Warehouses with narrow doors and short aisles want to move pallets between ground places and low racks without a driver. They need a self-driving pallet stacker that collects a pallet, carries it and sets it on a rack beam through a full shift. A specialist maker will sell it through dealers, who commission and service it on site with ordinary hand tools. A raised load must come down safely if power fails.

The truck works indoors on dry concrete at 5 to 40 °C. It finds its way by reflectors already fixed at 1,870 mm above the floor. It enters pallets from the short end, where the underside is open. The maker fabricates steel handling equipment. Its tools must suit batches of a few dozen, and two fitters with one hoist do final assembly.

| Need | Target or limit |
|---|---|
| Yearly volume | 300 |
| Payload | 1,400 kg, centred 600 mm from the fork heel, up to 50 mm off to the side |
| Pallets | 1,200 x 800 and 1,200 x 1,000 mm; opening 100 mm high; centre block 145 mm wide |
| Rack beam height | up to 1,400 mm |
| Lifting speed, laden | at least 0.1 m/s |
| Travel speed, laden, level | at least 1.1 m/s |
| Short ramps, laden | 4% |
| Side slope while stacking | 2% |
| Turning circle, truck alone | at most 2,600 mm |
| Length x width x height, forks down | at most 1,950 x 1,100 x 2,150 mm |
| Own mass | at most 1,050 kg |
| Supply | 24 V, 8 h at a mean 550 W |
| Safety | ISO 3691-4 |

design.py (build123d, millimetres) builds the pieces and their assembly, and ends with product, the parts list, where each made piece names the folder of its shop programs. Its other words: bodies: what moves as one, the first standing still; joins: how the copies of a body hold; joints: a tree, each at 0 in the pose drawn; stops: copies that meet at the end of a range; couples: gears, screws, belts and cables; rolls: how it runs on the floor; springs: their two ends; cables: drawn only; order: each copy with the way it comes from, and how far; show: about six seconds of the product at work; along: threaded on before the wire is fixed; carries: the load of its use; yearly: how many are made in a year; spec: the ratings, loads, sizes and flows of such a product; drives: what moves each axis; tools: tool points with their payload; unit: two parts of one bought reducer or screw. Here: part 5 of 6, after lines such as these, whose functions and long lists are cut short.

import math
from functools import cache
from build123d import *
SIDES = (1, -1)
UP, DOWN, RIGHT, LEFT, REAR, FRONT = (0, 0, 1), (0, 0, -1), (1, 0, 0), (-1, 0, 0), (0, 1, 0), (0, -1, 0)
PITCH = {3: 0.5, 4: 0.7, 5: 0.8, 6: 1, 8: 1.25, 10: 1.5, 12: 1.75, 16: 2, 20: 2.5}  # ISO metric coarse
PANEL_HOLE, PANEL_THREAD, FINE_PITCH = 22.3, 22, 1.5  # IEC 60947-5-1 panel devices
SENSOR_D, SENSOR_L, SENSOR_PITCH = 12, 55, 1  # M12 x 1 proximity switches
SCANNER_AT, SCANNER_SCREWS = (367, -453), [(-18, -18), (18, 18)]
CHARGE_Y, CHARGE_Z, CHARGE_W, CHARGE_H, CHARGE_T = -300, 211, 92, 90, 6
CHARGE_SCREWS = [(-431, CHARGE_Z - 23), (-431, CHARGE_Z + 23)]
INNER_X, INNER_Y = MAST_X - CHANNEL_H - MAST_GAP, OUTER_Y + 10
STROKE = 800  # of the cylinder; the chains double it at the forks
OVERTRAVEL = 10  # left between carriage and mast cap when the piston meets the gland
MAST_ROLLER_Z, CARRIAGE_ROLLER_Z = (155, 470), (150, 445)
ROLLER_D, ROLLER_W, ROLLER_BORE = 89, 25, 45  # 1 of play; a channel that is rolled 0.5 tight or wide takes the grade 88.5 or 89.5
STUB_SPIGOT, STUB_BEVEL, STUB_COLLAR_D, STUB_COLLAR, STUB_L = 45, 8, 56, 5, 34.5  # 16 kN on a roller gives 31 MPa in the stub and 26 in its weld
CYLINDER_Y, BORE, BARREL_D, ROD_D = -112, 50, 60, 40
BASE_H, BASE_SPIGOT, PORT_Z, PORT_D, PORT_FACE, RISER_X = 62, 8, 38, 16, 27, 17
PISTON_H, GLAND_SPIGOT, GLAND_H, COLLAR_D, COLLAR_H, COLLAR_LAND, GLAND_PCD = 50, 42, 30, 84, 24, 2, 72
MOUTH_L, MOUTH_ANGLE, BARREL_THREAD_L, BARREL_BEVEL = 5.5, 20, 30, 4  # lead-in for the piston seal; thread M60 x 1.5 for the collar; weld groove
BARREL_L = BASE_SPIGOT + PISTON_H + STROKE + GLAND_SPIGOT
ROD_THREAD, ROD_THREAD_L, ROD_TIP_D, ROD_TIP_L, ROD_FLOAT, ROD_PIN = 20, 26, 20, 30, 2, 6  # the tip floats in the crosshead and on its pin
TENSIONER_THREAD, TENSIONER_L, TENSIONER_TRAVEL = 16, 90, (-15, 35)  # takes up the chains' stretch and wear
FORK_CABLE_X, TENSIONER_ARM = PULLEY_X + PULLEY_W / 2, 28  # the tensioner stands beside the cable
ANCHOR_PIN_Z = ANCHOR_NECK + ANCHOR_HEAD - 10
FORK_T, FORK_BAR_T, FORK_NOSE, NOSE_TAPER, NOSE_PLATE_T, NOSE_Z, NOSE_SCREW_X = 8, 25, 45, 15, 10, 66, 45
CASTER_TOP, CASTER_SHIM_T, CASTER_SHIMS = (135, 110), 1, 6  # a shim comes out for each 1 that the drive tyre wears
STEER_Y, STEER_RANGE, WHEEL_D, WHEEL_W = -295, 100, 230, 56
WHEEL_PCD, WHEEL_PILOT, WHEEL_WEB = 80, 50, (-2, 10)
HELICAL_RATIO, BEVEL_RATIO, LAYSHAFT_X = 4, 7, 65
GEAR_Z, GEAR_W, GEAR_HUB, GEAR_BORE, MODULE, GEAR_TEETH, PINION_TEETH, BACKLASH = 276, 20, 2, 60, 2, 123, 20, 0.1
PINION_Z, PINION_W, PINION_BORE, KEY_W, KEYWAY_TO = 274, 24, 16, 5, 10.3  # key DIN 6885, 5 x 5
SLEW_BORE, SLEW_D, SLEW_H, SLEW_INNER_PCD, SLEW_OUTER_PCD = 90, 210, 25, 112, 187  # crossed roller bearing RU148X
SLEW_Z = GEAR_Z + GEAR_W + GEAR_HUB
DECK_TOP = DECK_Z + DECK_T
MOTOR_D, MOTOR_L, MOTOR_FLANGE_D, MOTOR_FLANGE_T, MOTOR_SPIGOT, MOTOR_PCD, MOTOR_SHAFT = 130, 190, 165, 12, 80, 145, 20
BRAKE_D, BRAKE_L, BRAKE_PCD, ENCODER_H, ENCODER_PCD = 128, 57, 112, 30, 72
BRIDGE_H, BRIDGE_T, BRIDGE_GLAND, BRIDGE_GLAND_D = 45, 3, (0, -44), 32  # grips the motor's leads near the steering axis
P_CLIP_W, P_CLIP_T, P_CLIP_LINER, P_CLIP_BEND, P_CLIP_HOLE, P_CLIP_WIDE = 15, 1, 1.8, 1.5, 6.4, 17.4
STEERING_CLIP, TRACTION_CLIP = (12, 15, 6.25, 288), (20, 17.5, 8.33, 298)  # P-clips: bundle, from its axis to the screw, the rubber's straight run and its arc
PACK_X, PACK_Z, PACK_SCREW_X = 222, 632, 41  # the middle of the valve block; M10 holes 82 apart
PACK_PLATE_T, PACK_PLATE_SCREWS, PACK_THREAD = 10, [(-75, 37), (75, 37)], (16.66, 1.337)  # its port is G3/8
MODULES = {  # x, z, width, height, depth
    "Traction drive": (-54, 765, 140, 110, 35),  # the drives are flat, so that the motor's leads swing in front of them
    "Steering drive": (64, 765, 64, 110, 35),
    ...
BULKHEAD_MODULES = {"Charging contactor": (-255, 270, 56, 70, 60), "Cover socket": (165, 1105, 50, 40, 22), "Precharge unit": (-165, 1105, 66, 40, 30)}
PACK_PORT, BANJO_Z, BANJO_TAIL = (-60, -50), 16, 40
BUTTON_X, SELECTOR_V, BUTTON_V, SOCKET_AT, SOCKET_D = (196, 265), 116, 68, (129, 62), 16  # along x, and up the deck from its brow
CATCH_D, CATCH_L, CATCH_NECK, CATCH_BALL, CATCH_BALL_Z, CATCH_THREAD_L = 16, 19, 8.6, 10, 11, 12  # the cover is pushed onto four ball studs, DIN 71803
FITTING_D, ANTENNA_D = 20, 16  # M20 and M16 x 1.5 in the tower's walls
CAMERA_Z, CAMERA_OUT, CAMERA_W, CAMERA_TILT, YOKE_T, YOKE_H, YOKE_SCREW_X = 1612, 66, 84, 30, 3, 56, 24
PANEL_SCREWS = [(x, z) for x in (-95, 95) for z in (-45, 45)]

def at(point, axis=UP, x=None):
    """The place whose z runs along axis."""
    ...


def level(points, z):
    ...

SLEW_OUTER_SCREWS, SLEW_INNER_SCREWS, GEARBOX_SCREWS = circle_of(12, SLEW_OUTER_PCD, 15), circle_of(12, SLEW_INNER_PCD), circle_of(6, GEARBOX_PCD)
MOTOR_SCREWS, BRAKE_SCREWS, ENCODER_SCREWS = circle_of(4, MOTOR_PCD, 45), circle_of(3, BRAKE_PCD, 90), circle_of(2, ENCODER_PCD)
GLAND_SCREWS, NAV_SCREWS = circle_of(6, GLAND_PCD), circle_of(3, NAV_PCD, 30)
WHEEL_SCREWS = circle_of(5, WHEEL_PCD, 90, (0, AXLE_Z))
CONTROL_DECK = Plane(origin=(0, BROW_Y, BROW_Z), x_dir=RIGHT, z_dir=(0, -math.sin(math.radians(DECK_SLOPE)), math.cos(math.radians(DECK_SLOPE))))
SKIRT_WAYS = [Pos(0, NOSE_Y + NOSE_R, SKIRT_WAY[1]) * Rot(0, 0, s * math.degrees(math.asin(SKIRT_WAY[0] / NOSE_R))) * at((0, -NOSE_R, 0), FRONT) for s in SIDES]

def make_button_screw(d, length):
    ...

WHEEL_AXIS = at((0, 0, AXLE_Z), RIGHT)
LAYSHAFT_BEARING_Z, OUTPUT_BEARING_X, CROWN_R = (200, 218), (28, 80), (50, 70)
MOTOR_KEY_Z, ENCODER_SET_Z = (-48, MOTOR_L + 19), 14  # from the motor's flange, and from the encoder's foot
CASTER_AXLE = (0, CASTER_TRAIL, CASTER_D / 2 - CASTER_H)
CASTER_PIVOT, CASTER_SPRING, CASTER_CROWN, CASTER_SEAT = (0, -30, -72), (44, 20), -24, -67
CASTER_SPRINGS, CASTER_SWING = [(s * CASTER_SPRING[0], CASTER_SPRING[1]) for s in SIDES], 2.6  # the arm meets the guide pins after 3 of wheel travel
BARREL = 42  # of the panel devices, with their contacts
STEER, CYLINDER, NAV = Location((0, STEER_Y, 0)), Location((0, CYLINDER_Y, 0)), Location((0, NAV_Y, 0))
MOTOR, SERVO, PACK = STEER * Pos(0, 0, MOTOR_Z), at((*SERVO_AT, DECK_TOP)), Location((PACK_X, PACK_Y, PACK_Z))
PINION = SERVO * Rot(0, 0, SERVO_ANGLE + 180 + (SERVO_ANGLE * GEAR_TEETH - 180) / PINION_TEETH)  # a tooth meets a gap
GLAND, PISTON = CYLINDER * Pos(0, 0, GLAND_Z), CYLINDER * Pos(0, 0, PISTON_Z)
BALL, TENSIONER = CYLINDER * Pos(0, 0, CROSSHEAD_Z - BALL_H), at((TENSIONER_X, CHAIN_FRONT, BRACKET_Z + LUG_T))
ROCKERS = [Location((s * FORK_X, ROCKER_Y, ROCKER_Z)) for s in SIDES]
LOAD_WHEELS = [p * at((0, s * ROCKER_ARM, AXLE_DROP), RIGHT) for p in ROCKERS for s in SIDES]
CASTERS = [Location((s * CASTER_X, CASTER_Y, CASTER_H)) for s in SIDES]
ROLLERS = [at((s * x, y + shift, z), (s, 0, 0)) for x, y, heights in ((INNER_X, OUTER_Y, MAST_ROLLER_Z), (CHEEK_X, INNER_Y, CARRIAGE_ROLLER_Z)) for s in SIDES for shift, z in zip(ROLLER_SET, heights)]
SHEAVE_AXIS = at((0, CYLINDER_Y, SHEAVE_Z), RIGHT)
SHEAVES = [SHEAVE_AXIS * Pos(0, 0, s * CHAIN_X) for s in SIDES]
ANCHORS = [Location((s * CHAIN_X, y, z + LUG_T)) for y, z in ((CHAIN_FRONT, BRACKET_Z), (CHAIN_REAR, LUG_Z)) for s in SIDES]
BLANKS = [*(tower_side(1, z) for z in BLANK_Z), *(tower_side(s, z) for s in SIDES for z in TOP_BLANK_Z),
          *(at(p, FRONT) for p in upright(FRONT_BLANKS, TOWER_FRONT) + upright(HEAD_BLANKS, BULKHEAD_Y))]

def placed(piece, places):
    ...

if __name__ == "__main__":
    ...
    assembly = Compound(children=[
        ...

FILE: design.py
        *placed(make_button_screw(6, 8), BLANKS),  # Blanking screw
    ])


# ---------------------------------------------------------------- the product

S235, S355, C45, ALUMINIUM, GEAR_STEEL = "mild steel S235", "structural steel S355", "steel C45", "aluminium 6061-T6", "case-hardening steel 16MnCr5"
BLACK, GREY, BROWN = "#262628 paint", "#5a5e63 paint", "#7a5430 plastic"
GEARBOX = "helical and bevel wheel gearbox 28:1, 1120 kg wheel load, with bearings and oil seals"
TRACTION_MOTOR = "permanent magnet servo motor 24 V 1.5 kW, 5 N m at 3000 rpm, 13 N m peak"
SERVO_MOTOR = "servo gear motor 24 V 400 W, 38.5 N m at 86 rpm from its planetary gearbox, absolute safety encoder with two outputs"
BRAKE, ENCODER = "spring-applied brake 11 N m, 24 V 30 W, bore 20, with two release screws", "sine-cosine safety encoder PL d with two outputs, hollow shaft 20, 1024 periods"
SLEWING = "bolted crossed roller bearing 90 x 210 x 25, static 76.8 kN, sealed"
DRIVE_WHEEL, LOAD_WHEEL = "polyurethane drive wheel 230 x 56, 1120 kg", "polyurethane load wheel 85 x 50, 600 kg"
CASTER = "sprung stabiliser castor 100 x 48, polyurethane, 450 kg on its stop, 375 N preload, 290 N/mm, 3 mm travel"
ROLLER = f"mast roller bearing {ROLLER_BORE} x {ROLLER_D} x {ROLLER_W}, graded in steps of 0.5, sealed, static 60 kN"
POWER_PACK = ("hydraulic power unit, DC motor 24 V 2.2 kW at 2800 rpm with CANopen speed controller, pump 2.5 ml, 20 MPa, 5 l tank, "
              "relief and check valves, pressure-compensated proportional lowering valve and a holding valve in series, throttled hand lowering valve past both")
BATTERY_PACK = "lithium iron phosphate battery 24 V 200 Ah, with protection board and thermistors, in a steel case on skids"
CABLE_TENSIONER = "spring tensioner with an open clamp for a 6 mm mast cable, M16 x 1.5, 50 mm travel, 20 to 50 N"
CHARGING_BLOCK = "charging contact unit, 2 poles, 100 A, with coded magnetic dock sensor"
SCANNER = "safety laser scanner 275 degrees, 24 V 4 W"
STOP, BUTTON = "emergency stop button 22 mm, 36 mm head, twist release, 2 NC", "push button 22 mm, momentary, 2 NO, lit 24 V"
TOUCH_PANEL, WARNING_LAMP = "touch screen 10 inch, PoE 8 W", "red LED warning spot lamp 24 V 5 W, M6 stud"
MASTER_SWITCH = "battery master switch 48 V 250 A, breaks under load, push to cut, pull to close, lockable when open"
SMALL_CLIP, LARGE_CLIP = (f"P-clip {size[0]} mm, band {P_CLIP_W} wide, rubber-lined steel, M6" for size in (STEERING_CLIP, TRACTION_CLIP))


def made(folder, material, finish, planned=None):
    return {"folder": folder, "material": material, "finish": finish, **({"threads": planned} if planned else {})}


def unit(name, material, finish, grams, tapped=None):
    return {"bought": name, "material": material, "finish": finish, "grams": grams, **({"threads": tapped} if tapped else {})}


def threads(d, points, axis, depth, pitch=None, male=False):
    return [{"male": male, "d": d, "pitch": pitch or PITCH[d], "from": list(p), "to": list(Vector(p) + Vector(axis) * depth)} for p in points]


def stud_thread(d, length, pitch=None):
    return threads(d, [(0, 0, 0)], DOWN, length, pitch, male=True)


def screw(size, finish="blackened steel"):
    return {"bought": size, "finish": finish}


def copies(name, first, last=None):
    return [f"{name}-{k}" for k in range(first, (last or first) + 1)]


def put(names, way, travel, **more):
    return {"put": [names] if isinstance(names, str) else names, "from": list(way), "travel": travel, **more}


def group(name, first, *steps):
    return {"group": name, "steps": [{"put": [first] if isinstance(first, str) else first}, *steps]}


def spot(place, point=(0, 0, 0)):
    return list((place * Pos(*point)).position)


def way_of(place, axis=UP):
    return list(Vector(spot(place, axis)) - place.position)


def hinge(name, on, moves, place, **more):
    return {"name": name, "type": "hinge", "on": on, "moves": moves, "at": spot(place), "axis": way_of(place), **more}


SENSOR_THREAD = threads(SENSOR_D, [(0, 0, 0)], UP, SENSOR_L, SENSOR_PITCH, male=True)
CIRCLIP = {**unit("external circlip DIN 471, 35 x 1.5", "spring steel", "blackened steel", 4), "flexible": True}

pieces = {
    "Base frame": made("base_frame", S355, BLACK),
    "Bulkhead": made("bulkhead", S355, BLACK),
    "Outer channel": made("outer_channel", S355, BLACK),
    "Lifting eye": made("lifting_eye", S355, BLACK),
    "Cylinder bracket": made("cylinder_bracket", S355, BLACK),
    "Tower seat": made("tower_seat", S355, BLACK),
    "Cover tab": made("cover_tab", S235, BLACK),
    "Drive deck": made("drive_deck", S355, BLACK),
    "Deck shim": unit("laminated shim washer 13 x 24 x 2, in leaves of 0.1", "stainless steel 304", "steel", 5),
    "Deck screw": screw("ISO4762 M12x35"),  # set with thread lock
    "Deck rib": made("deck_rib", S355, BLACK),
    "Caster plate": made("caster_plate", S355, BLACK),
    "Right wall": made("right_wall", S235, BLACK),
    "Left wall": made("left_wall", S235, BLACK),
    "Rating plate": made("rating_plate", "aluminium 5052-H32", "aluminium"),
    "Rating plate screw": screw("ISO7380 M4x6", "zinc steel"),
    "Wall strip": made("wall_strip", S235, BLACK),
    "Skirt": made("skirt", S235, BLACK),
    "Bumper plate": made("bumper_plate", S235, BLACK),
    "Bumper rail": made("bumper_rail", S235, BLACK),
    "Bumper gusset": made("bumper_gusset", S235, BLACK),
    "Right guard": made("right_guard", S235, BLACK),
    "Left guard": made("left_guard", S235, BLACK),
    "Charging bracket": made("charging_bracket", S235, BLACK),
    "Mast head plate": made("mast_head_plate", S355, BLACK),
    "Head plate screw": screw("ISO7380 M8x35", "zinc steel"),
    "Touch edge": unit("safety touch edge 22 x 23, self-adhesive, 8.2 kohm", "rubber EPDM", "black rubber", 700),
    "Earthing strap": unit("antistatic earthing strap, braided", "copper", "zinc steel", 15),
    "Strap washer": {"bought": "ISO7089 M8"},
    "Strap screw": screw("ISO4762 M8x10", "zinc steel"),
    "Charging block": unit(CHARGING_BLOCK, "PA6-GF30 V0", "black plastic", 700, threads(8, [(0, 0, z - CHARGE_Z) for _, z in CHARGE_SCREWS], REAR, 16)),
    "Charging contact": unit(CHARGING_BLOCK, "copper", "copper", 105),
    "Charging block screw": screw("ISO7380 M8x20", "zinc steel"),
    "Wall bush": unit("push-in cable grommet for a 32 hole", "rubber EPDM", "black rubber", 3),
    "Lamp bush": unit("push-in cable grommet for a 10 hole", "rubber EPDM", "black rubber", 0.6),
    "Drive guard": made("drive_guard", "steel DC01", BLACK),
    "Drive guard screw": screw("ISO7380 M6x12"),  # set with thread lock
    "Skirt bush": unit("slit push-in cable grommet for a 20 hole", "rubber EPDM", "black rubber", 1.5),
    "Rocker plate": made("rocker_plate", S355, "zinc steel"),
    "Rocker hub": made("rocker_hub", C45, "blackened steel"),
    "Rocker bush": unit("wrapped composite bush 20 x 23 x 25", "mild steel strip with sintered bronze and PTFE lining", "tin-plated steel", 19),  # runs dry; it bears 70 kN, swinging
    "Rocker pin": made("rocker_pin", "hardened shaft steel", "blackened steel"),
    "Rocker set screw": screw("ISO4026 M8x16"),  # set with thread lock
    "Wheel axle": made("wheel_axle", C45, "blackened steel"),
    "Axle set screw": screw("ISO4026 M5x12"),  # set with thread lock
    "Wheel spacer": made("wheel_spacer", C45, "blackened steel"),
    "Load wheel": unit(LOAD_WHEEL, S235, "steel", 650),
    "Load wheel tyre": unit(LOAD_WHEEL, "polyurethane", BROWN, 140),
    "Wheel bearing inner ring": {"bought": "BEARING 6204"},
    "Wheel bearing outer ring": {"bought": "BEARING 6204"},
    "Wheel shim": unit("support washer DIN 988, 20 x 28 x 2", "spring steel", "steel", 5),
    "Caster top": unit(CASTER, S235, "zinc steel", 1150),
    "Caster fork": unit(CASTER, S235, "zinc steel", 700),
    "Caster arm": unit(CASTER, S235, "zinc steel", 450),
    "Caster spring": unit(CASTER, "spring steel", "yellow paint", 80),  # die spring ISO 10243, 25 x 44 free, 244 N/mm, fitted at 43
    "Caster shim": made("caster_shim", "galvanised steel DX51D", "zinc steel"),
    "Caster wheel": unit(CASTER, "polyurethane", BROWN, 1400),
    "Caster screw": screw("ISO4762 M8x30"),  # set with thread lock
    "Slewing outer ring": unit(SLEWING, "bearing steel 100Cr6", "steel", 3000),
    "Slewing inner ring": unit(SLEWING, "bearing steel 100Cr6", "steel", 1900, threads(8, level(SLEW_INNER_SCREWS, 0), UP, SLEW_H)),
    "Slewing ring screw": screw("ISO4762 M8x30"),  # set with thread lock
    "Ring gear": made("ring_gear", C45, "blackened steel"),
    "Ring gear screw": screw("ISO10642 M8x35"),  # set with thread lock
    "Zero target screw": screw("ISO4762 M4x8"),  # set with thread lock
    "Gearbox housing": unit(GEARBOX, "ductile iron", GREY, 9500, threads(8, level(GEARBOX_SCREWS, GEAR_Z), DOWN, 16)),
    "Gearbox input pinion": unit(GEARBOX, GEAR_STEEL, "steel", 420),
    "Gearbox layshaft": unit(GEARBOX, GEAR_STEEL, "steel", 1350),
    "Gearbox output shaft": unit(GEARBOX, GEAR_STEEL, "steel", 2600, threads(10, [(WHEEL_WEB[1], y, z) for y, z in WHEEL_SCREWS], RIGHT, 11)),
    "Layshaft bearing": unit(GEARBOX, "bearing steel 100Cr6", "steel", 130),
    "Output bearing": unit(GEARBOX, "bearing steel 100Cr6", "steel", 220),
    "Drive wheel": unit(DRIVE_WHEEL, "cast iron", GREY, 4500),
    "Drive tyre": unit(DRIVE_WHEEL, "polyurethane", BROWN, 900),
    "Wheel screw": screw("ISO4762 M10x22"),  # set with thread lock
    "Motor adaptor": made("motor_adaptor", S355, BLACK),
    "Drive unit screw": screw("ISO4762 M8x40"),  # set with thread lock
    "Adaptor screw": screw("ISO4762 M8x50"),  # set with thread lock
    "Stop dog": made("stop_dog", S355, BLACK),
    "Steering stop": made("steering_stop", C45, "blackened steel"),
    "Steering buffer": unit("polyurethane buffer sleeve 20 x 26 x 20, 90 Shore A", "TPU", "orange rubber", 5),
    "Steering stop screw": screw("ISO4762 M10x35"),  # set with thread lock
    "Traction motor": unit(TRACTION_MOTOR, "aluminium A380", "black paint", 3000, threads(6, level(BRAKE_SCREWS, MOTOR_L), DOWN, 16)),
    "Traction stator": unit(TRACTION_MOTOR, "electrical steel M400-50A", "copper", 5500),
    "Traction rotor": unit(TRACTION_MOTOR, C45, "steel", 3300),
    "Motor key": unit(TRACTION_MOTOR, C45, "steel", 5),
    "Motor bearing": unit(TRACTION_MOTOR, "bearing steel 100Cr6", "steel", 110),
    "Motor screw": screw("ISO4762 M8x25"),  # set with thread lock
    "Traction brake": unit(BRAKE, S235, "zinc steel", 3200, threads(4, level(ENCODER_SCREWS, BRAKE_L), DOWN, 10)),
    "Brake disc": unit(BRAKE, C45, "blackened steel", 255),
    "Brake screw": screw("ISO4762 M6x70"),  # set with thread lock
    "Bridge spacer": unit("steel spacer sleeve 6.4 x 12 x 45", S235, "zinc steel", 29),
    "Cable bridge": made("cable_bridge", "galvanised steel DX51D", "zinc steel"),
    "Bridge screw": screw("ISO4762 M6x120"),  # set with thread lock
    "Cable gland": unit("cable gland M32 x 1.5 with an insert for four leads", "PA6", "black plastic", 25, stud_thread(BRIDGE_GLAND_D, 12, FINE_PITCH)),
    "Gland nut": unit("lock nut M32 x 1.5", "PA6", "black plastic", 4, threads(BRIDGE_GLAND_D, [(0, 0, 0)], UP, 5, FINE_PITCH)),
    "Clip arm": made("clip_arm", S235, "zinc steel"),
    "Clip arm screw": screw("ISO4762 M6x12"),
    "Steering clip band": unit(SMALL_CLIP, "zinc steel", "zinc steel", 10.1),
    "Steering clip liner": {**unit(SMALL_CLIP, "rubber", "black rubber", 1.8), "flexible": True},
    "Traction clip band": unit(LARGE_CLIP, "zinc steel", "zinc steel", 13.1),
    "Traction clip liner": {**unit(LARGE_CLIP, "rubber", "black rubber", 2.8), "flexible": True},
    "Clip screw": screw("ISO4762 M6x16"),  # set with thread lock
    "Clip nut": {"bought": "ISO4032 M6"},
    "Traction encoder": unit(ENCODER, ALUMINIUM, "aluminium", 180),
    "Encoder hub": unit(ENCODER, "stainless steel 304", "steel", 60, threads(4, [(0, -15, ENCODER_SET_Z)], REAR, 5)),
    "Encoder set screw": screw("ISO4026 M4x5"),  # set with thread lock
    "Encoder screw": screw("ISO4762 M4x10"),
    "Steering gear motor": unit(SERVO_MOTOR, ALUMINIUM, "black paint", 2900),
    "Steering output shaft": unit(SERVO_MOTOR, "alloy steel 42CrMo4", "steel", 120, threads(6, [(0, 0, PINION_Z + 0.5 - DECK_TOP)], UP, 16)),
    "Pinion key": unit("parallel key DIN 6885 A 5 x 5 x 20", C45, "steel", 4),
    "Steering pinion": made("steering_pinion", C45, "blackened steel"),
    "Pinion washer": unit("large washer ISO 7094 M6", S235, "zinc steel", 5),
    "Pinion screw": screw("ISO4762 M6x16"),  # set with thread lock
    "Steering motor screw": screw("ISO7380 M5x20"),  # set with thread lock
    "Proximity switch": unit("inductive proximity switch M12 x 1, 4 mm range, 24 V PNP", "brass C360", "nickel", 30, SENSOR_THREAD),
    "Pallet sensor": unit("diffuse photoelectric sensor M12 x 1, range set from 10 to 100 mm, 24 V PNP", "brass C360", "nickel", 30, SENSOR_THREAD),
    "Switch nut": {"bought": "ISO4035 M12x1"},
    "Cylinder base": made("cylinder_base", S355, BLACK),
    "Cylinder barrel": made("cylinder_barrel", S355, BLACK, threads(BARREL_D, [(0, 0, BARREL_L)], DOWN, BARREL_THREAD_L, FINE_PITCH, male=True)),
    "Cylinder collar": made("cylinder_collar", S355, "blackened steel", threads(BARREL_D, [(0, 0, 0)], UP, COLLAR_H, FINE_PITCH)),
    "Cylinder gland": made("cylinder_gland", "ductile iron", "blackened steel"),
    "Gland O-ring": {"bought": "ORING 46x2.5", "material": "rubber NBR"},
    "Gland back-up ring": {**unit("scarf-cut back-up ring 46 x 50 x 1.4", "PTFE", "white plastic", 1), "flexible": True},
    "Rod seal": unit("hydraulic rod seal 40 x 50 x 7", "rubber NBR", "blue rubber", 5),
    "Rod wiper": unit("rod wiper 40 x 50 x 5, steel-cased", "rubber NBR", "blue rubber", 4),
    "Gland screw": screw("ISO4762 M6x50"),
    "Piston": made("piston", C45, "steel", threads(ROD_THREAD, [(0, 0, PISTON_H)], DOWN, ROD_THREAD_L + 5)),
    "Piston seal": unit("hydraulic piston seal 50 x 35 x 10", "rubber NBR", "blue rubber", 12),
    "Piston washer": unit("support washer DIN 988, 35 x 45 x 2", "spring steel", "steel", 10),
    "Piston circlip": CIRCLIP,
    "Guide ring": {**unit("split guide ring 50 x 47 x 9.7", "PTFE", "brown plastic", 6), "flexible": True},
    "Rod guide ring": {**unit("split guide ring 40 x 43 x 14.7", "PTFE", "brown plastic", 7), "flexible": True},
    "Piston rod": made("piston_rod", C45, "chrome", threads(ROD_THREAD, [(0, 0, -5)], DOWN, ROD_THREAD_L - 5, male=True)),
    "Cylinder screw": screw("ISO10642 M12x65"),  # set with thread lock
    "Burst valve": unit("hose burst valve M16 x 1.5 with face seal and hose end, 350 bar", S235, "zinc steel", 90, stud_thread(PORT_D, 12, FINE_PITCH)),
    "Breather": unit("sintered breather M5", "sintered bronze", "bronze", 2, stud_thread(5, 4.5)),
    "Cable tensioner": unit(CABLE_TENSIONER, "stainless steel 303", "steel", 150, stud_thread(TENSIONER_THREAD, 18, FINE_PITCH)),
    "Tensioner plunger": unit(CABLE_TENSIONER, "stainless steel 303", "steel", 130),
    "Power pack": unit(POWER_PACK, ALUMINIUM, "black paint", 13500, threads(10, [(s * PACK_SCREW_X, 0, 0) for s in SIDES], FRONT, 18) + threads(PACK_THREAD[0], [(*PACK_PORT, 0)], RIGHT, 14, PACK_THREAD[1])),
    "Oil tank": unit(POWER_PACK, "HDPE", "white plastic", 5200),
    "Hose fitting": unit("banjo hose fitting G3/8 with bonded seals, 350 bar", S235, "zinc steel", 180, stud_thread(PACK_THREAD[0], 12, PACK_THREAD[1])),
    "Pack plate": made("pack_plate", S235, "zinc steel"),
    "Power pack screw": screw("ISO10642 M10x25"),  # set with thread lock
    "Pack plate screw": screw("ISO4762 M8x20"),  # set with thread lock
    "Right inner channel": made("right_inner_channel", S355, BLACK),
    "Left inner channel": made("left_inner_channel", S355, BLACK),
    "Mast cap": made("mast_cap", S355, BLACK),
    "Mast foot": made("mast_foot", S355, BLACK),
    "Foot screw": screw("ISO10642 M10x35"),  # set with thread lock
    "Roller stub": made("roller_stub", S355, BLACK),
    "Roller inner ring": unit(ROLLER, "bearing steel 100Cr6", "steel", 220),
    "Roller outer ring": unit(ROLLER, "bearing steel 100Cr6", "steel", 680),
    "Roller circlip": {**unit("external circlip DIN 471, 45 x 1.75", "spring steel", "blackened steel", 7), "flexible": True},
    "Pad shim": unit("laminated shim washer 12.3 x 28 x 2, in leaves of 0.1", "stainless steel 304", "steel", 8),
    "Wear pad": made("wear_pad", "acetal (POM)", "white plastic"),
    "Crosshead": made("crosshead", S355, BLACK),
    "Crosshead screw": screw("ISO10642 M10x40"),  # set with thread lock
    "Ball washer": unit("spherical washer DIN 6319 C 21", GEAR_STEEL, "blackened steel", 22),
    "Ball seat": unit("conical seat DIN 6319 D 23.2", GEAR_STEEL, "blackened steel", 30),
    "Rod pin": unit("spring pin ISO 8752, 6 x 70", "spring steel", "blackened steel", 10),
    "Shaft set screw": screw("ISO4026 M10x16"),  # set with thread lock
    "Sheave shaft": made("sheave_shaft", C45, "blackened steel"),
    "Sheave shim": unit("support washer DIN 988, 35 x 45 x 2", "spring steel", "steel", 10),
    "Sheave": made("sheave", C45, "blackened steel"),
    "Sheave spacer": made("sheave_spacer", C45, "blackened steel"),
    "Sheave bearing inner ring": unit("ball bearing 6207-2RS, 35 x 72 x 17", "bearing steel 100Cr6", "steel", 90),
    "Sheave bearing outer ring": unit("ball bearing 6207-2RS, 35 x 72 x 17", "bearing steel 100Cr6", "steel", 200),
    "Shaft circlip": CIRCLIP,
    "Cable pulley": made("cable_pulley", "acetal (POM)", "black plastic"),
    "Chain anchor": made("chain_anchor", C45, "blackened steel"),
    "Anchor nut": {"bought": "ISO4032 M16"},
    "Chain end": unit("leaf chain LH1044, 66 kN, end links", "alloy steel 42CrMo4", "blackened steel", 110),
    "Anchor pin": unit("leaf chain connecting pin 5.94 for LH1044, hardened", "alloy steel 42CrMo4", "steel", 8),
    "Anchor clip": {**{"bought": "DIN6799 5"}, "flexible": True},
    "Draw wire encoder": unit("draw-wire encoder 2 m, absolute, two channels, CANopen Safety, 24 V", ALUMINIUM, "aluminium", 600),
    "Draw wire screw": screw("ISO4762 M5x12"),
    "Carriage plate": made("carriage_plate", S355, BLACK),
    "Carriage cheek": made("carriage_cheek", S355, BLACK),
    "Chain lug": made("chain_lug", S355, BLACK),
    "Wire arm": made("wire_arm", S355, BLACK),
    "Wire end": unit("draw-wire end stud M6", "stainless steel 304", "steel", 6, stud_thread(6, 9)),
    "Junction box": unit("sensor junction box, 4 ways, IP67", "PA6", "grey plastic", 110),
    "Junction box screw": screw("ISO4762 M5x12"),
    "Fork top": made("fork_top", S355, BLACK),
    "Fork bar": made("fork_bar", S355, BLACK),
    "Cable trough": made("cable_trough", "steel DC01", BLACK),
    "Fork end plate": made("fork_end_plate", S355, BLACK),
    "Fork tip sensor": unit("fork tip collision sensor with photoelectric eye, two safe outputs, 24 V", "PA6", "black plastic", 300, threads(5, [(s * NOSE_SCREW_X, 0, 0) for s in SIDES], REAR, 13)),
    "Fork tip screw": screw("ISO4762 M5x20"),
    "Battery": unit(BATTERY_PACK, "steel DC01", "#30507a paint", 50000),  # cells 33 kg, case 14, board and bars 3
    "Battery screw": screw("ISO4762 M8x14"),  # set with thread lock
    "Electrical plate": made("electrical_plate", ALUMINIUM, "aluminium"),
    "Electrical plate screw": screw("ISO4762 M6x16"),
    "Traction drive": unit("motor controller 24 V, 80 A rated, 220 A peak, CANopen, safe torque off with safe brake output, separate logic supply", ALUMINIUM, "black anodised aluminium", 1300),
    "Steering drive": unit("servo controller 24 V, 25 A rated, 60 A peak, CANopen, safe torque off, separate logic supply", ALUMINIUM, "black anodised aluminium", 450),
    "Main contactor": unit("main contactor 250 A, 24 V coil with diode", "PA6-GF30 V0", "#d8d0b8 plastic", 600),
    "Fuse block": unit("fuse block: pump 150 A, charging 125 A, traction 100 A, steering 40 A, logic 20 A, precharge 5 A", "PA6-GF30 V0", "black plastic", 350),
    "Charging contactor": unit("contactor 125 A, 24 V coil with diode", "PA6-GF30 V0", "#d8d0b8 plastic", 450),
    "DC converter": unit("isolated DC/DC converter 24 V to 24 V, 300 W, with remote on/off", ALUMINIUM, "aluminium", 500),
    "Battery connector": unit("battery connector 350 A, 2 poles, with main fuse 200 A and minus bar", "PC V0", "red plastic", 450),
    "Safety controller": unit("two-channel safety controller 24 V with Ethernet", "PC V0", "yellow plastic", 400),
    "Motion monitor": unit("safe motion module for the safety controller: three encoders, 4 inputs, 2 outputs of 2 A, 24 V", "PC V0", "yellow plastic", 250),
    "Cover socket": unit("keyed socket with latch and terminals, 36 poles, 24 V 5 A", "PA6-GF30 V0", "grey plastic", 60),
    "Precharge unit": unit("precharge unit: relay 24 V 10 A with a 10 ohm 50 W resistor in series", ALUMINIUM, "aluminium", 130),
    "Bulkhead module screw": screw("ISO4762 M5x12"),
    "Network switch": unit("PoE Ethernet switch IEEE 802.3af, 8 ports, 24 V, 60 W", ALUMINIUM, "dark grey paint", 250),
    "Navigation computer": unit("fanless navigation computer 24 V 30 W with Wi-Fi and CAN", ALUMINIUM, "black anodised aluminium", 1200),
    "Speaker": unit("voice alarm 24 V 5 W", "ABS", "black plastic", 250),
    "Module screw": screw("ISO4762 M5x10"),
    "Speaker screw": screw("ISO4762 M5x12"),
    "IO board": made("io_board", "FR4", "green"),
    "Light board": made("light_board", "FR4", "white"),
    "Board spacer": unit("spacer sleeve 3.2 x 6 x 12", "PA6", "white plastic", 0.3),
    "Board screw": screw("ISO4762 M3x20", "zinc steel"),
    "Safety scanner": unit(SCANNER, "aluminium A380", "black plastic", 650, threads(5, level(SCANNER_SCREWS, 0), DOWN, 10)),
    "Scanner light ring": unit(SCANNER, "PC", "#45dcf0 plastic", 40),
    "Safety scanner screw": screw("ISO7380 M5x12"),
    "Emergency stop button": unit(STOP, "PA6", "#e0b030 plastic", 35, stud_thread(PANEL_THREAD, BARREL, FINE_PITCH)),
    "Emergency stop head": unit(STOP, "PA6", "#b01c1c plastic", 12),
    "Panel nut": unit("panel nut M22 x 1.5", "PA6", "grey plastic", 3, threads(PANEL_THREAD, [(0, 0, 0)], UP, 5, FINE_PITCH)),
    "Cover": made("cover", "ABS", "#d9dadc paint"),
    "Cover lug": made("cover_lug", "ABS", "grey plastic"),
    "Cover catch": unit("push-in rubber socket for a 10 ball stud, 16 hole, pulls off at 40 N", "rubber EPDM", "black rubber", 3.5),
    "Cover stud": unit("ball stud DIN 71803 C10, M6", S235, "zinc steel", 8, stud_thread(6, CATCH_THREAD_L)),  # set with thread lock
    "Cover washer": {"bought": "ISO7089 M5"},
    "Cover screw": screw("ISO7380 M5x16", "zinc steel"),
    "Light lens": made("light_lens", "acrylic", "#5cf04a plastic"),
    "Cover box": unit("potted terminal box with a 36-core lead of 700 mm and keyed plug", "ABS", "black plastic", 150),
    "Selector switch": unit("selector switch 22 mm, 2 positions, 2 NO + 1 NC", "PA6", "black plastic", 35, stud_thread(PANEL_THREAD, BARREL, FINE_PITCH)),
    "Push button": unit(BUTTON, "zinc", "chrome", 40, stud_thread(PANEL_THREAD, BARREL, FINE_PITCH)),
    "Start cap": unit(BUTTON, "PC", "#30c030 plastic", 3),
    "Reset cap": unit(BUTTON, "PC", "#2878e0 plastic", 3),
    "Pendant socket": unit("panel socket M16 x 1.5, 12 poles, with bridging cap", "PA6", "black plastic", 12, stud_thread(SOCKET_D, 20, FINE_PITCH)),
    "Socket nut": unit("panel nut M16 x 1.5", "PA6", "grey plastic", 2, threads(SOCKET_D, [(0, 0, 0)], UP, 4, FINE_PITCH)),
    "Tower foot": made("tower_foot", S235, BLACK),
    "Tower column": made("tower_column", S235, BLACK),
    "Tower screw": screw("ISO4762 M10x30"),  # set with thread lock
    "Screen back": made("screen_back", S235, BLACK),
    "Screen housing": made("screen_housing", "steel DC01", BLACK),
    "Screen pedestal": made("screen_pedestal", "steel DC01", BLACK),
    "Touch panel": unit(TOUCH_PANEL, "ABS", "#303032 plastic", 1000, threads(4, level(PANEL_SCREWS, 0), UP, 10)),
    "Display": unit(TOUCH_PANEL, "glass", "#2c47a8 plastic", 100),
    "Touch panel screw": screw("ISO4762 M4x10"),
    "Scanner tray": made("scanner_tray", S235, BLACK),
    "Levelling post": made("levelling_post", ALUMINIUM, "aluminium"),
    "Levelling shim": unit("laminated shim washer 5.3 x 10 x 1, in leaves of 0.05", "stainless steel 304", "steel", 0.4),
    "Post stud": screw("ISO4026 M5x16"),
    "Levelling plate": made("levelling_plate", ALUMINIUM, BLACK),
    "Levelling screw": screw("ISO7380 M5x20"),
    "Navigation scanner": unit("navigation laser scanner 360 degrees, 30 m, PoE 8 W", "aluminium A380", "#d81818 plastic", 700, threads(5, level(NAV_SCREWS, 0), UP, 10)),
    "Navigation scanner screw": screw("ISO7380 M5x16"),
    "Scanner hood": made("scanner_hood", "steel DC01", BLACK),
    "Hood screw": screw("ISO7380 M4x12"),  # set with thread lock
    "Hood nut": {"bought": "ISO4032 M4", "finish": "blackened steel"},
    "Roof post": made("roof_post", ALUMINIUM, BLACK),
    "Roof post screw": screw("ISO7380 M5x10"),
    "Scanner roof": made("scanner_roof", ALUMINIUM, BLACK),
    "Lamp bracket": made("lamp_bracket", S235, BLACK),
    "Bracket screw": screw("ISO7380 M5x8"),
    "Warning lamp": unit(WARNING_LAMP, "aluminium A380", "black paint", 130, stud_thread(6, 14)),
    "Warning lamp lens": unit(WARNING_LAMP, "PC", "#f0483c plastic", 20),
    "Lamp nut": {"bought": "ISO4032 M6", "finish": "blackened steel"},
    "Overhead sensor": unit("overhead obstacle sensor, time of flight, 24 V", "PC", "black plastic", 90, threads(6, [(0, 0, 0)], UP, 10)),
    "Sensor screw": screw("ISO7380 M6x10"),
    "Camera yoke": made("camera_yoke", S235, BLACK),
    "Yoke screw": screw("ISO7380 M5x8"),
    "Depth camera": unit("depth camera, PoE 4 W", ALUMINIUM, "#101010 paint", 250, [t for s in SIDES for t in threads(6, [(s * CAMERA_W / 2, 0, 0)], (-s, 0, 0), 12)]),
    "Signal lamp": unit("three-colour dome lamp 44, M20 x 1.5, 24 V 1 W", "PC", "#6cf05c plastic", 40, stud_thread(FITTING_D, 14, FINE_PITCH)),
    "Antenna": unit("Wi-Fi antenna 2.4 and 5.8 GHz, swivel, M16 x 1.5", "ABS", "#8fd08a plastic", 25, stud_thread(ANTENNA_D, 12, FINE_PITCH)),
    "Master switch": unit(MASTER_SWITCH, "PA6-GF30 V0", "#2a2a2c plastic", 280),
    "Master switch knob": unit(MASTER_SWITCH, "PC", "#c02424 plastic", 6),
    "Charging socket": unit("charging socket 48 V 120 A, 2 shrouded poles and 2 pilot contacts, with spring flap", "PA6-GF30 V0", "#2a2a2c plastic", 200),
    "Tower box screw": screw("ISO4762 M5x12"),
    "Tower hatch": made("tower_hatch", "steel DC01", BLACK),
    "Hatch screw": screw("ISO7380 M4x8"),
    "Service socket": unit("Ethernet panel socket with cap, M20 x 1.5", "PA6", "black plastic", 20, stud_thread(FITTING_D, 20, FINE_PITCH)),
    "Tower bush": unit("slit push-in cable grommet for a 12 hole", "rubber EPDM", "black rubber", 0.7),  # the hole passes an M8 plug
    "Plug bush": unit("slit push-in cable grommet for a 22 hole", "rubber EPDM", "black rubber", 1.5),  # the hole passes an M12 plug
    "Blanking screw": screw("ISO7380 M6x8"),
}

HANDS = ("right", "left")
bodies = {
    "frame": ["Bulkhead-1"],
    "steering head": ["Slewing inner ring-1", "Ring gear-1", "Zero target screw-1", "Gearbox housing-1", *copies("Layshaft bearing", 1, 2), *copies("Output bearing", 1, 2), "Motor adaptor-1",
                      *copies("Ring gear screw", 1, 6), *copies("Drive unit screw", 1, 6), *copies("Adaptor screw", 1, 6), "Stop dog-1", "Traction motor-1", "Traction stator-1", *copies("Motor bearing", 1, 2), *copies("Motor screw", 1, 4),
                      "Traction brake-1", "Brake screw-1", "Traction encoder-1", *copies("Encoder screw", 1, 2),
                      *copies("Bridge spacer", 1, 2), "Cable bridge-1", *copies("Bridge screw", 1, 2), "Cable gland-1", "Gland nut-1"],
    "drive wheel": ["Gearbox output shaft-1", "Drive wheel-1", "Drive tyre-1", *copies("Wheel screw", 1, 5)],
    "layshaft": ["Gearbox layshaft-1"],
    "motor rotor": ["Traction rotor-1", *copies("Motor key", 1, 2), "Gearbox input pinion-1", "Brake disc-1", "Encoder hub-1", "Encoder set screw-1"],
    "steering pinion": ["Steering output shaft-1", "Pinion key-1", "Steering pinion-1", "Pinion washer-1", "Pinion screw-1"],
    "inner mast": ["Right inner channel-1", "Left inner channel-1", "Mast cap-1", "Mast foot-1", *copies("Foot screw", 1, 4), "Crosshead-1", *copies("Crosshead screw", 1, 4),
                   "Ball washer-1", "Ball seat-1", "Rod pin-1", "Shaft set screw-1", "Sheave shaft-1", *copies("Sheave spacer", 1, 2), *copies("Sheave shim", 1, 2), *copies("Sheave bearing inner ring", 1, 4), *copies("Shaft circlip", 1, 3),
                   "Piston rod-1", "Piston-1", "Piston seal-1", "Piston washer-1", "Piston circlip-1", "Guide ring-1", *(c for name in ("Roller stub", "Roller inner ring", "Roller circlip", "Pad shim", "Wear pad") for c in copies(name, 1, 4))],
    "carriage": ["Carriage plate-1", *copies("Carriage cheek", 1, 2), *copies("Chain lug", 1, 2), "Wire arm-1", "Wire end-1", "Junction box-1", *copies("Junction box screw", 1, 2), *copies("Fork top", 1, 2), *copies("Fork bar", 1, 4), *copies("Cable trough", 1, 2), *copies("Fork end plate", 1, 2),
                 *copies("Fork tip sensor", 1, 2), *copies("Fork tip screw", 1, 4), "Pallet sensor-1", "Switch nut-3", *copies("Anchor nut", 5, 8),
                 *(c for name in ("Chain anchor", "Anchor pin", "Anchor clip") for c in copies(name, 3, 4)),
                 *(c for name in ("Roller stub", "Roller inner ring", "Roller circlip", "Pad shim", "Wear pad") for c in copies(name, 5, 8))],
    "cable pulley": ["Cable pulley-1"],
    "tensioner plunger": ["Tensioner plunger-1"],
    **{f"chain end {k}": [f"Chain end-{k}"] for k in range(1, 5)},
    **{f"roller {k}": [f"Roller outer ring-{k}"] for k in range(1, 9)},
    **{f"load wheel {k}": [f"Load wheel-{k}", f"Load wheel tyre-{k}", *copies("Wheel bearing outer ring", 2 * k - 1, 2 * k)] for k in range(1, 5)},
}

joints = [
    hinge("steering", "frame", "steering head", STEER * Pos(0, 0, SLEW_Z + SLEW_H / 2), range=[-STEER_RANGE, STEER_RANGE]),
    hinge("traction", "steering head", "drive wheel", STEER * WHEEL_AXIS),
    {"name": "mast lift", "type": "slide", "on": "frame", "moves": "inner mast", "at": spot(GLAND), "axis": UP, "range": [0, STROKE]},
    {"name": "fork lift", "type": "slide", "on": "inner mast", "moves": "carriage", "at": [0, INNER_Y, sum(CARRIAGE_ROLLER_Z) / 2], "axis": UP, "range": [0, STROKE + OVERTRAVEL]},
    hinge("steering pinion", "frame", "steering pinion", SERVO),
    hinge("layshaft", "steering head", "layshaft", STEER * Pos(LAYSHAFT_X, 0, LAYSHAFT_BEARING_Z[1])),
    hinge("motor rotor", "steering head", "motor rotor", MOTOR),
    hinge("cable pulley", "inner mast", "cable pulley", SHEAVE_AXIS * Pos(0, 0, FORK_CABLE_X)),
    {"name": "cable tensioner", "type": "slide", "on": "frame", "moves": "tensioner plunger", "at": spot(TENSIONER), "axis": UP, "range": list(TENSIONER_TRAVEL), "holds_by": "load"},
    # the pull of its chain keeps each end upright on its pin
    *(hinge(f"chain end {k}", "frame" if k <= 2 else "carriage", f"chain end {k}", p * at((0, 0, ANCHOR_PIN_Z), RIGHT), range=[-10, 10], holds_by="load") for k, p in enumerate(ANCHORS, 1)),
    *(hinge(f"roller {k}", "inner mast" if k <= 4 else "carriage", f"roller {k}", p * Pos(0, 0, STUB_COLLAR + ROLLER_W / 2)) for k, p in enumerate(ROLLERS, 1)),
]
for k, hand in enumerate(HANDS, 1):
    bodies[f"{hand} rocker"] = [f"Rocker hub-{k}", *(c for name in ("Rocker plate", "Rocker bush", "Wheel axle", "Wheel spacer") for c in copies(name, 2 * k - 1, 2 * k)),
                                *(c for name in ("Wheel bearing inner ring", "Wheel shim", "Axle set screw") for c in copies(name, 4 * k - 3, 4 * k))]
    bodies[f"{hand} caster"] = [f"Caster fork-{k}", *copies("Caster spring", 2 * k - 1, 2 * k)]
    bodies[f"{hand} caster arm"], bodies[f"{hand} caster wheel"] = [f"Caster arm-{k}"], [f"Caster wheel-{k}"]
    bodies[f"{hand} sheave"] = [f"Sheave-{k}", *copies("Sheave bearing outer ring", 2 * k - 1, 2 * k)]
    joints += [
        # the floor alone bounds the rocker, which has no stop: 5 degrees is a step of 10 mm under one wheel
        hinge(f"{hand} rocker", "frame", f"{hand} rocker", ROCKERS[k - 1] * at((0, 0, 0), RIGHT), range=[-5, 5], holds_by="load"),
        *(hinge(f"load wheel {n}", f"{hand} rocker", f"load wheel {n}", LOAD_WHEELS[n - 1]) for n in (2 * k - 1, 2 * k)),
        hinge(f"{hand} caster", "frame", f"{hand} caster", CASTERS[k - 1] * Pos(0, 0, -20)),
        hinge(f"{hand} caster arm", f"{hand} caster", f"{hand} caster arm", CASTERS[k - 1] * at(CASTER_PIVOT, RIGHT), range=[0, CASTER_SWING], holds_by="load"),
        hinge(f"{hand} caster wheel", f"{hand} caster arm", f"{hand} caster wheel", CASTERS[k - 1] * at(CASTER_AXLE, RIGHT)),
        hinge(f"{hand} sheave", "inner mast", f"{hand} sheave", SHEAVES[k - 1]),
    ]

# Welds are MIG fillets of 6 at most, but for these: fork tops and bars are butt-welded to the carriage plate through their bevels, welded back from the inside and ground at the toes;
# the roller stubs and the tower seat's upper side are welded in their bevels and ground flush; the barrel is butt-welded in the base's bevel; the cable troughs are tacked from below.
# The walls are welded to the bulkhead's back only, before the channels go in, so that no bead lies where the cover sits; the tower's back is welded to its foot from inside.
# A seam stops 10 short of a grommet or a screwed part. No bead is drawn
joins = [
    ["Bulkhead-1", "Base frame-1", "weld"], ["Bumper plate-1", "Skirt-1", "weld"], ["Bumper rail-1", "Bumper plate-1", "weld"], ["Charging bracket-1", "Left wall-1", "weld"],
    *([name, "Bulkhead-1", "weld"] for name in ("Cylinder bracket-1", "Tower seat-1", *copies("Cover tab", 1, 2))),
    ["Bumper gusset-1", "Bumper plate-1", "weld"], ["Bumper gusset-1", "Skirt-1", "weld"], ["Touch edge-1", "Bumper rail-1", "glue"],
    ["Cylinder barrel-1", "Cylinder base-1", "weld"], ["Rod wiper-1", "Cylinder gland-1", "press"],
    ["Rod pin-1", "Crosshead-1", "press"], ["Wire arm-1", "Carriage cheek-2", "weld"],
    ["Stop dog-1", "Motor adaptor-1", "weld"],
    ["Tower column-1", "Tower foot-1", "weld"], ["Scanner tray-1", "Tower column-1", "weld"], ["Screen back-1", "Tower column-1", "weld"],
    ["Screen housing-1", "Screen back-1", "weld"], ["Screen pedestal-1", "Screen back-1", "weld"],
    ["Light lens-1", "Cover-1", "glue"], ["Cover box-1", "Cover-1", "glue"], ["Wall bush-5", "Deck rib-2", "press"], ["Lamp bush-3", "Caster plate-1", "press"],
    ["Wall bush-1", "Left wall-1", "press"], ["Wall bush-4", "Scanner tray-1", "press"], *([bush, "Bulkhead-1", "press"] for bush in copies("Wall bush", 2, 3) + copies("Lamp bush", 1, 2)),
    *([bush, "Skirt-1", "press"] for bush in copies("Skirt bush", 1, 2)), *([bush, "Tower column-1", "press"] for bush in [*copies("Tower bush", 1, 3), "Plug bush-2"]), ["Plug bush-1", "Cylinder bracket-1", "press"],
]
for k, hand in enumerate(("Right", "Left"), 1):
    wall, rail, inner = f"{hand} wall-1", f"Outer channel-{k}", f"{hand} inner channel-1"
    joins += [[a, b, "weld"] for a, b in (
        (rail, "Base frame-1"), (rail, "Bulkhead-1"), (f"Lifting eye-{k}", rail),
        (f"Deck rib-{k}", "Bulkhead-1"), (f"Caster plate-{k}", f"Deck rib-{k}"), (f"Caster plate-{k}", "Bulkhead-1"),
        (wall, "Bulkhead-1"), (f"Wall strip-{k}", wall), (f"Wall strip-{k}", rail), ("Skirt-1", wall), ("Bumper plate-1", wall), (f"{hand} guard-1", "Skirt-1"), (f"{hand} guard-1", wall),
        (inner, "Mast cap-1"), (f"Carriage cheek-{k}", "Carriage plate-1"), (f"Chain lug-{k}", "Carriage plate-1"),
        (f"Fork top-{k}", "Carriage plate-1"), (f"Fork end plate-{k}", f"Fork top-{k}"), (f"Cable trough-{k}", f"Fork bar-{k + 1}"),
        *((bar, other) for bar in copies("Fork bar", 2 * k - 1, 2 * k) for other in (f"Fork top-{k}", "Carriage plate-1")),
        *((stub, inner) for stub in copies("Roller stub", 2 * k - 1, 2 * k)), *((stub, f"Carriage cheek-{k}") for stub in copies("Roller stub", 2 * k + 3, 2 * k + 4)))]
for k in range(1, 5):
    joins += [*([f"{name}-{k}", f"Rocker hub-{(k + 1) // 2}", "press"] for name in ("Rocker bush", "Rocker plate")),
              [f"Sheave bearing outer ring-{k}", f"Sheave-{(k + 1) // 2}", "press"],
              [f"Cover lug-{k}", "Cover-1", "glue"], [f"Cover catch-{k}", f"Cover lug-{k}", "press"], [f"Cover catch-{k}", f"Cover stud-{k}", "snap"]]
for k in range(1, 9):
    joins += [[f"Wheel bearing outer ring-{k}", f"Load wheel-{(k + 1) // 2}", "press"],
              [f"Roller inner ring-{k}", f"Roller stub-{k}", "press"], [f"Wear pad-{k}", f"Roller stub-{k}", "press"]]

OUTWARD = (RIGHT, LEFT)


def lowered(names, height):
    """Brought in from the front, and lowered into place."""
    return {"put": [names] if isinstance(names, str) else names, "path": [[0, 0, height], [0, -300, 0]]}


def bearing(name, k):
    return [f"{name} inner ring-{k}", f"{name} outer ring-{k}"]


def roller_steps(first):
    """Rollers, circlips, shims and pads on four stubs: two on the right, two on the left."""
    return [put(names, OUTWARD[(k - first) // 2], 40) for k in range(first, first + 4) for names in (bearing("Roller", k), f"Roller circlip-{k}", f"Pad shim-{k}", f"Wear pad-{k}")]


def rocker_steps(k):
    """One rocker with its two wheels, built aside and pinned into its leg."""
    wheels, steps = (2 * k - 1, 2 * k), []
    for n in wheels:
        steps += [group(f"load wheel {n}", [f"Load wheel-{n}", f"Load wheel tyre-{n}"], put(bearing("Wheel bearing", 2 * n - 1), RIGHT, 30), put(f"Wheel spacer-{n}", LEFT, 50),
                        put(bearing("Wheel bearing", 2 * n), LEFT, 40), put(f"Wheel axle-{n}", LEFT, 80), put(f"Wheel shim-{2 * n - 1}", RIGHT, 20), put(f"Wheel shim-{2 * n}", LEFT, 20))]
    steps += [group(f"rocker hub {k}", f"Rocker hub-{k}", put(f"Rocker bush-{2 * k - 1}", RIGHT, 30), put(f"Rocker bush-{2 * k}", LEFT, 30)),
              group(f"rocker {k}", f"Rocker plate-{2 * k}", put(f"@rocker hub {k}", RIGHT, 20), *(put(f"@load wheel {n}", RIGHT, 80) for n in wheels),
                    put(f"Rocker plate-{2 * k - 1}", RIGHT, 20), put(copies("Axle set screw", 4 * k - 3, 4 * k), UP, 20))]
    return [*steps, put(f"@rocker {k}", UP, 100), put(f"Rocker pin-{k}", OUTWARD[k - 1], 140), put(f"Rocker set screw-{k}", UP, 30)]


def anchor_steps(k):
    return [group(f"anchor {k}", f"Chain anchor-{k}", put(f"Anchor nut-{2 * k - 1}", DOWN, 70), put(f"Chain end-{k}", UP, 30), put(f"Anchor pin-{k}", RIGHT, 40), put(f"Anchor clip-{k}", FRONT, 20))]


def lamp_steps(k, way):
    return [put([f"Warning lamp-{k}", f"Warning lamp lens-{k}"], way, 20), put(f"Lamp nut-{k}", [-v for v in way], 20)]


def stop_steps(k, way):
    return [put([f"Emergency stop button-{k}", f"Emergency stop head-{k}"], way, 60), put(f"Panel nut-{k}", [-v for v in way], 45)]


DECK_OUT, DECK_IN = list(CONTROL_DECK.z_dir), list(-CONTROL_DECK.z_dir)
# The chains are hung once the inner mast is in, and hose and cables are laid before the cover goes on. They have no steps here, and the chains' end links go with the anchors
order = [
    # the chassis is welded, painted and set on trestles
    {"put": ["Base frame-1"]}, put("Bulkhead-1", FRONT, 50), put("Right wall-1", RIGHT, 50), put("Left wall-1", LEFT, 50), put(copies("Outer channel", 1, 2), REAR, 200),
    put("Cylinder bracket-1", REAR, 200), put(["Tower seat-1", *copies("Cover tab", 1, 2)], FRONT, 150), put(copies("Caster plate", 1, 2), FRONT, 200), put(copies("Deck rib", 1, 2), FRONT, 200),
    put(copies("Wall strip", 1, 2), REAR, 50), put("Lifting eye-1", RIGHT, 30), put("Lifting eye-2", LEFT, 30),
    put("Skirt-1", FRONT, 150), put("Bumper plate-1", FRONT, 300), put("Bumper rail-1", FRONT, 450), put("Bumper gusset-1", UP, 30),
    put("Right guard-1", RIGHT, 350), put("Left guard-1", LEFT, 350), put("Charging bracket-1", LEFT, 50),
    # wheels
    *rocker_steps(1), *rocker_steps(2),
    *(group(f"caster {k}", [f"Caster top-{k}", f"Caster fork-{k}", f"Caster arm-{k}", *copies("Caster spring", 2 * k - 1, 2 * k), f"Caster wheel-{k}"],
            *(put(shim, UP, 20) for shim in copies("Caster shim", CASTER_SHIMS * (k - 1) + 1, CASTER_SHIMS * k))) for k in (1, 2)),
    put("@caster 1", DOWN, 150), put("@caster 2", DOWN, 150), put(copies("Caster screw", 1, 8), DOWN, 130), put("Wall bush-5", RIGHT, 12), put("Lamp bush-3", UP, 12),
    # the steered drive
    put(copies("Deck shim", 1, 4), UP, 20), put("Drive deck-1", FRONT, 280), put(copies("Deck screw", 1, 4), UP, 50),
    put(["Slewing outer ring-1", "Slewing inner ring-1"], DOWN, 320), put(copies("Slewing ring screw", 1, 12), DOWN, 300),
    group("ring gear", "Ring gear-1", put("Zero target screw-1", UP, 20)), put("@ring gear", DOWN, 310), put(copies("Ring gear screw", 1, 6), DOWN, 300),
    group("drive unit", ["Gearbox housing-1", "Gearbox input pinion-1", "Gearbox layshaft-1", "Gearbox output shaft-1", *copies("Layshaft bearing", 1, 2), *copies("Output bearing", 1, 2)],
          put(["Drive wheel-1", "Drive tyre-1"], LEFT, 80), put(copies("Wheel screw", 1, 5), LEFT, 50)),
    put("@drive unit", DOWN, 340), lowered(copies("Drive unit screw", 1, 6), 90), put("Proximity switch-1", UP, 60), put("Switch nut-1", UP, 30),
    group("adaptor", "Motor adaptor-1", put("Stop dog-1", FRONT, 40)), lowered("@adaptor", 45), lowered(copies("Adaptor screw", 1, 6), 70),
    *(group(f"steering stop {k}", f"Steering stop-{k}", put(f"Steering buffer-{k}", DOWN, 30)) for k in (1, 2)),
    put("@steering stop 1", UP, 40), put("@steering stop 2", UP, 40), put(copies("Steering stop screw", 1, 2), UP, 50),
    lowered(["Traction motor-1", "Traction stator-1", "Traction rotor-1", *copies("Motor key", 1, 2), *copies("Motor bearing", 1, 2)], 72), lowered(copies("Motor screw", 1, 4), 220),
    lowered(["Traction brake-1", "Brake disc-1"], 100), lowered("Brake screw-1", 110), put(["Traction encoder-1", "Encoder hub-1"], UP, 40), put(copies("Encoder screw", 1, 2), UP, 20),
    put("Encoder set screw-1", FRONT, 40),
    group("cable bridge", "Cable bridge-1", put("Cable gland-1", UP, 20), put("Gland nut-1", DOWN, 20)),
    put(copies("Bridge spacer", 1, 2), UP, 20), put("@cable bridge", UP, 20), lowered(copies("Bridge screw", 1, 2), 140),
    group("steering motor", ["Steering gear motor-1", "Steering output shaft-1"], put("Pinion key-1", way_of(PINION, RIGHT), 20), put("Steering pinion-1", DOWN, 40),
          put("Pinion washer-1", DOWN, 20), put("Pinion screw-1", DOWN, 30)),
    put("@steering motor", UP, 100), put(copies("Steering motor screw", 1, 4), UP, 30),
    put("Proximity switch-2", FRONT, 50), put("Switch nut-2", FRONT, 40),
    put(copies("Drive guard", 1, 2), REAR, 200), put(copies("Drive guard screw", 1, 4), REAR, 150), put(copies("Wall bush", 2, 3) + copies("Lamp bush", 1, 2), REAR, 150),
    # hydraulics
    group("power pack", ["Power pack-1", "Oil tank-1"], put("Pack plate-1", REAR, 20), put(copies("Power pack screw", 1, 2), REAR, 40), put("Hose fitting-1", LEFT, 40)),
    put("@power pack", FRONT, 250), put(copies("Pack plate screw", 1, 2), FRONT, 200),
    group("piston", "Piston-1", *(put(name, DOWN, 30) for name in ("Piston seal-1", "Piston washer-1", "Piston circlip-1")), put("Guide ring-1", UP, 30), put("Piston rod-1", UP, 40)),
    group("gland", "Cylinder gland-1", put("Rod guide ring-1", UP, 50), put("Rod seal-1", UP, 40), put("Rod wiper-1", UP, 20),
          put("Gland back-up ring-1", DOWN, 40), put("Gland O-ring-1", DOWN, 40), put("Breather-1", FRONT, 20)),
    group("cylinder", "Cylinder base-1", put("Cylinder barrel-1", UP, 30), put("Cylinder collar-1", UP, 40), put("@piston", UP, 920), put("@gland", UP, 170), put(copies("Gland screw", 1, 6), UP, 60)),
    put("@cylinder", UP, 1260), put("Cylinder screw-1", DOWN, 90), put("Burst valve-1", RIGHT, 20), put("Plug bush-1", UP, 12), put(["Cable tensioner-1", "Tensioner plunger-1"], UP, 30),
    put("Ball washer-1", UP, 50), put("Ball seat-1", UP, 50),
    put("Draw wire encoder-1", UP, 50), put(copies("Draw wire screw", 1, 2), UP, 30),
    *(step for k in range(1, 5) for step in anchor_steps(k)),
    put("@anchor 1", UP, 70), put("@anchor 2", UP, 70), put(["Anchor nut-2", "Anchor nut-4"], DOWN, 40),
    # carriage and inner mast
    group("carriage", "Carriage plate-1", put(copies("Carriage cheek", 1, 2), FRONT, 50), put(copies("Chain lug", 1, 2), FRONT, 50), put("Wire arm-1", RIGHT, 30),
          put(copies("Roller stub", 5, 6), RIGHT, 40), put(copies("Roller stub", 7, 8), LEFT, 40),
          put(copies("Fork bar", 1, 4), REAR, 50), put(copies("Cable trough", 1, 2), UP, 50), put(copies("Fork top", 1, 2), UP, 50), put(copies("Fork end plate", 1, 2), REAR, 30), *roller_steps(5),
          put(copies("Fork tip sensor", 1, 2), REAR, 30), put(copies("Fork tip screw", 1, 4), FRONT, 30), put("Pallet sensor-1", FRONT, 40), put("Switch nut-3", FRONT, 40), put("Wire end-1", DOWN, 20),
          put("Junction box-1", FRONT, 30), put(copies("Junction box screw", 1, 2), FRONT, 20),
          put("@anchor 3", UP, 70), put("@anchor 4", UP, 70), put(["Anchor nut-6", "Anchor nut-8"], DOWN, 40)),
    *(group(f"sheave {k}", f"Sheave-{k}", put(bearing("Sheave bearing", 2 * k - 1), RIGHT, 30), put(f"Sheave spacer-{k}", LEFT, 30), put(bearing("Sheave bearing", 2 * k), LEFT, 30)) for k in (1, 2)),
    group("crosshead", "Crosshead-1", put("Sheave shaft-1", RIGHT, 200), put("Shaft set screw-1", REAR, 30),
          *(put(name, way, 90) for k, way in enumerate(OUTWARD, 1) for name in (f"Sheave shim-{k}", f"@sheave {k}")),
          put("Shaft circlip-1", LEFT, 20), put("Shaft circlip-2", RIGHT, 40), put("Cable pulley-1", RIGHT, 40), put("Shaft circlip-3", RIGHT, 20)),
    group("inner mast", "Mast cap-1", put("Right inner channel-1", DOWN, 50), put("Left inner channel-1", DOWN, 50),
          put(copies("Roller stub", 1, 2), RIGHT, 40), put(copies("Roller stub", 3, 4), LEFT, 40), *roller_steps(1),
          put("@crosshead", REAR, 150), put(copies("Crosshead screw", 1, 4), UP, 40), put("@carriage", DOWN, 500), put("Mast foot-1", FRONT, 200), put(copies("Foot screw", 1, 4), DOWN, 40)),
    put("@inner mast", UP, 1320), put("Rod pin-1", REAR, 80), put("Mast head plate-1", UP, 170), put(copies("Head plate screw", 1, 4), FRONT, 45), put(copies("Blanking screw", 10, 11), FRONT, 20),
    # electrics
    group("electrical plate", "Electrical plate-1", put([f"{name}-1" for name in MODULES], FRONT, 30), put(copies("Module screw", 1, 20), FRONT, 20),
          put(copies("Board spacer", 1, 6), FRONT, 20), put("IO board-1", FRONT, 20), put(copies("Board screw", 1, 6), FRONT, 25)),
    put("@electrical plate", FRONT, 200), put(copies("Electrical plate screw", 1, 5), FRONT, 25), put("Speaker-1", FRONT, 200), put(copies("Speaker screw", 1, 2), FRONT, 250),
    put([f"{name}-1" for name in BULKHEAD_MODULES], FRONT, 240), put(copies("Bulkhead module screw", 1, 6), FRONT, 250),
    put(copies("Clip arm", 1, 2), FRONT, 150), put(copies("Clip arm screw", 1, 4), FRONT, 150),
    *(put([f"{name} clip band-1", f"{name} clip liner-1"], UP, 30) for name in ("Steering", "Traction")), put("Clip nut-1", RIGHT, 20), put("Clip nut-2", LEFT, 20), put(copies("Clip screw", 1, 2), DOWN, 20),
    *({"put": [f"Skirt bush-{k}"], "path": [way_of(place, (0, 0, 12)), [0, 0, -46], [0, -250, 0]]} for k, place in enumerate(SKIRT_WAYS, 1)),
    *(put([f"Safety scanner-{k}", f"Scanner light ring-{k}"], (s * 0.85, -0.53, 0), 150) for k, s in enumerate(SIDES, 1)), put(copies("Safety scanner screw", 1, 4), UP, 20),
    put("Touch edge-1", FRONT, 500), put(copies("Earthing strap", 1, 2), DOWN, 20), put(copies("Strap washer", 1, 2), DOWN, 20), put(copies("Strap screw", 1, 2), DOWN, 20),
    put("Wall bush-1", LEFT, 12), put("Rating plate-1", RIGHT, 20), put(copies("Rating plate screw", 1, 2), RIGHT, 20),
    put(["Charging block-1", *copies("Charging contact", 1, 2)], REAR, 30), put(copies("Charging block screw", 1, 2), FRONT, 30),
    *(step for k, way in enumerate(OUTWARD, 1) for step in (put(f"Lamp bracket-{k}", way, 30), put(copies("Bracket screw", 2 * k - 1, 2 * k), way, 20), *lamp_steps(k, UP))),
    # the tower
    group("navigation scanner", "Levelling plate-1", put("Navigation scanner-1", UP, 30), put(copies("Navigation scanner screw", 1, 3), DOWN, 25)),
    group("hood", "Scanner roof-1", put(copies("Post stud", 5, 8), DOWN, 20), put(copies("Roof post", 1, 4), DOWN, 20), put("Scanner hood-1", DOWN, 30), put(copies("Roof post screw", 1, 4), DOWN, 20)),
    group("tower", "Tower foot-1", put("Tower column-1", UP, 30), put("Scanner tray-1", UP, 30), put("Screen back-1", FRONT, 30), put("Screen housing-1", FRONT, 30), put("Screen pedestal-1", FRONT, 70),
          put(copies("Blanking screw", 4, 5), RIGHT, 20), put(copies("Blanking screw", 6, 7), LEFT, 20), put(copies("Blanking screw", 8, 9), FRONT, 20),
          put(["Touch panel-1", "Display-1"], FRONT, 80), put(copies("Touch panel screw", 1, 4), REAR, 20),
          put("Camera yoke-1", FRONT, 30), put(copies("Yoke screw", 1, 2), FRONT, 20), put(["Tower bush-3", "Plug bush-2"], FRONT, 12), *lamp_steps(3, DOWN), put("Depth camera-1", FRONT, 80),
          *(step for k, way in enumerate(OUTWARD, 1) for step in (
              put(f"Sensor screw-{k + 2}", way, 20), put(f"Signal lamp-{k}", way, 30), put(f"Antenna-{k}", way, 30), put(f"Lamp bracket-{k + 2}", way, 30),
              put(copies("Bracket screw", 2 * k + 3, 2 * k + 4), way, 20), put(f"Tower bush-{k}", way, 12), put(f"Overhead sensor-{k}", way, 60), put(f"Sensor screw-{k}", UP, 15))),
          put(["Master switch-1", "Master switch knob-1"], LEFT, 80), put("Charging socket-1", LEFT, 80), put(copies("Tower box screw", 1, 4), LEFT, 40),
          put(["Service socket-1", *copies("Blanking screw", 1, 3)], RIGHT, 30), put("Tower hatch-1", REAR, 20), put(copies("Hatch screw", 1, 8), REAR, 20),
          put("Wall bush-4", UP, 40), put(copies("Post stud", 1, 4), UP, 20), put(copies("Levelling post", 1, 4), UP, 20), put(copies("Levelling shim", 1, 4), UP, 20), put("@navigation scanner", UP, 30), put(copies("Levelling screw", 1, 4), UP, 30), put("@hood", UP, 170),
          put(copies("Hood screw", 1, 2), RIGHT, 20), put(copies("Hood screw", 3, 4), LEFT, 20),
          *({"put": [f"Hood nut-{k}"], "path": [[-8 * s, 0, 0], [0, 80 * t, 0]]} for k, (s, t) in enumerate(((s, t) for s in SIDES for t in SIDES), 1))),
    put("@tower", FRONT, 200), put(copies("Tower screw", 1, 4), UP, 40),
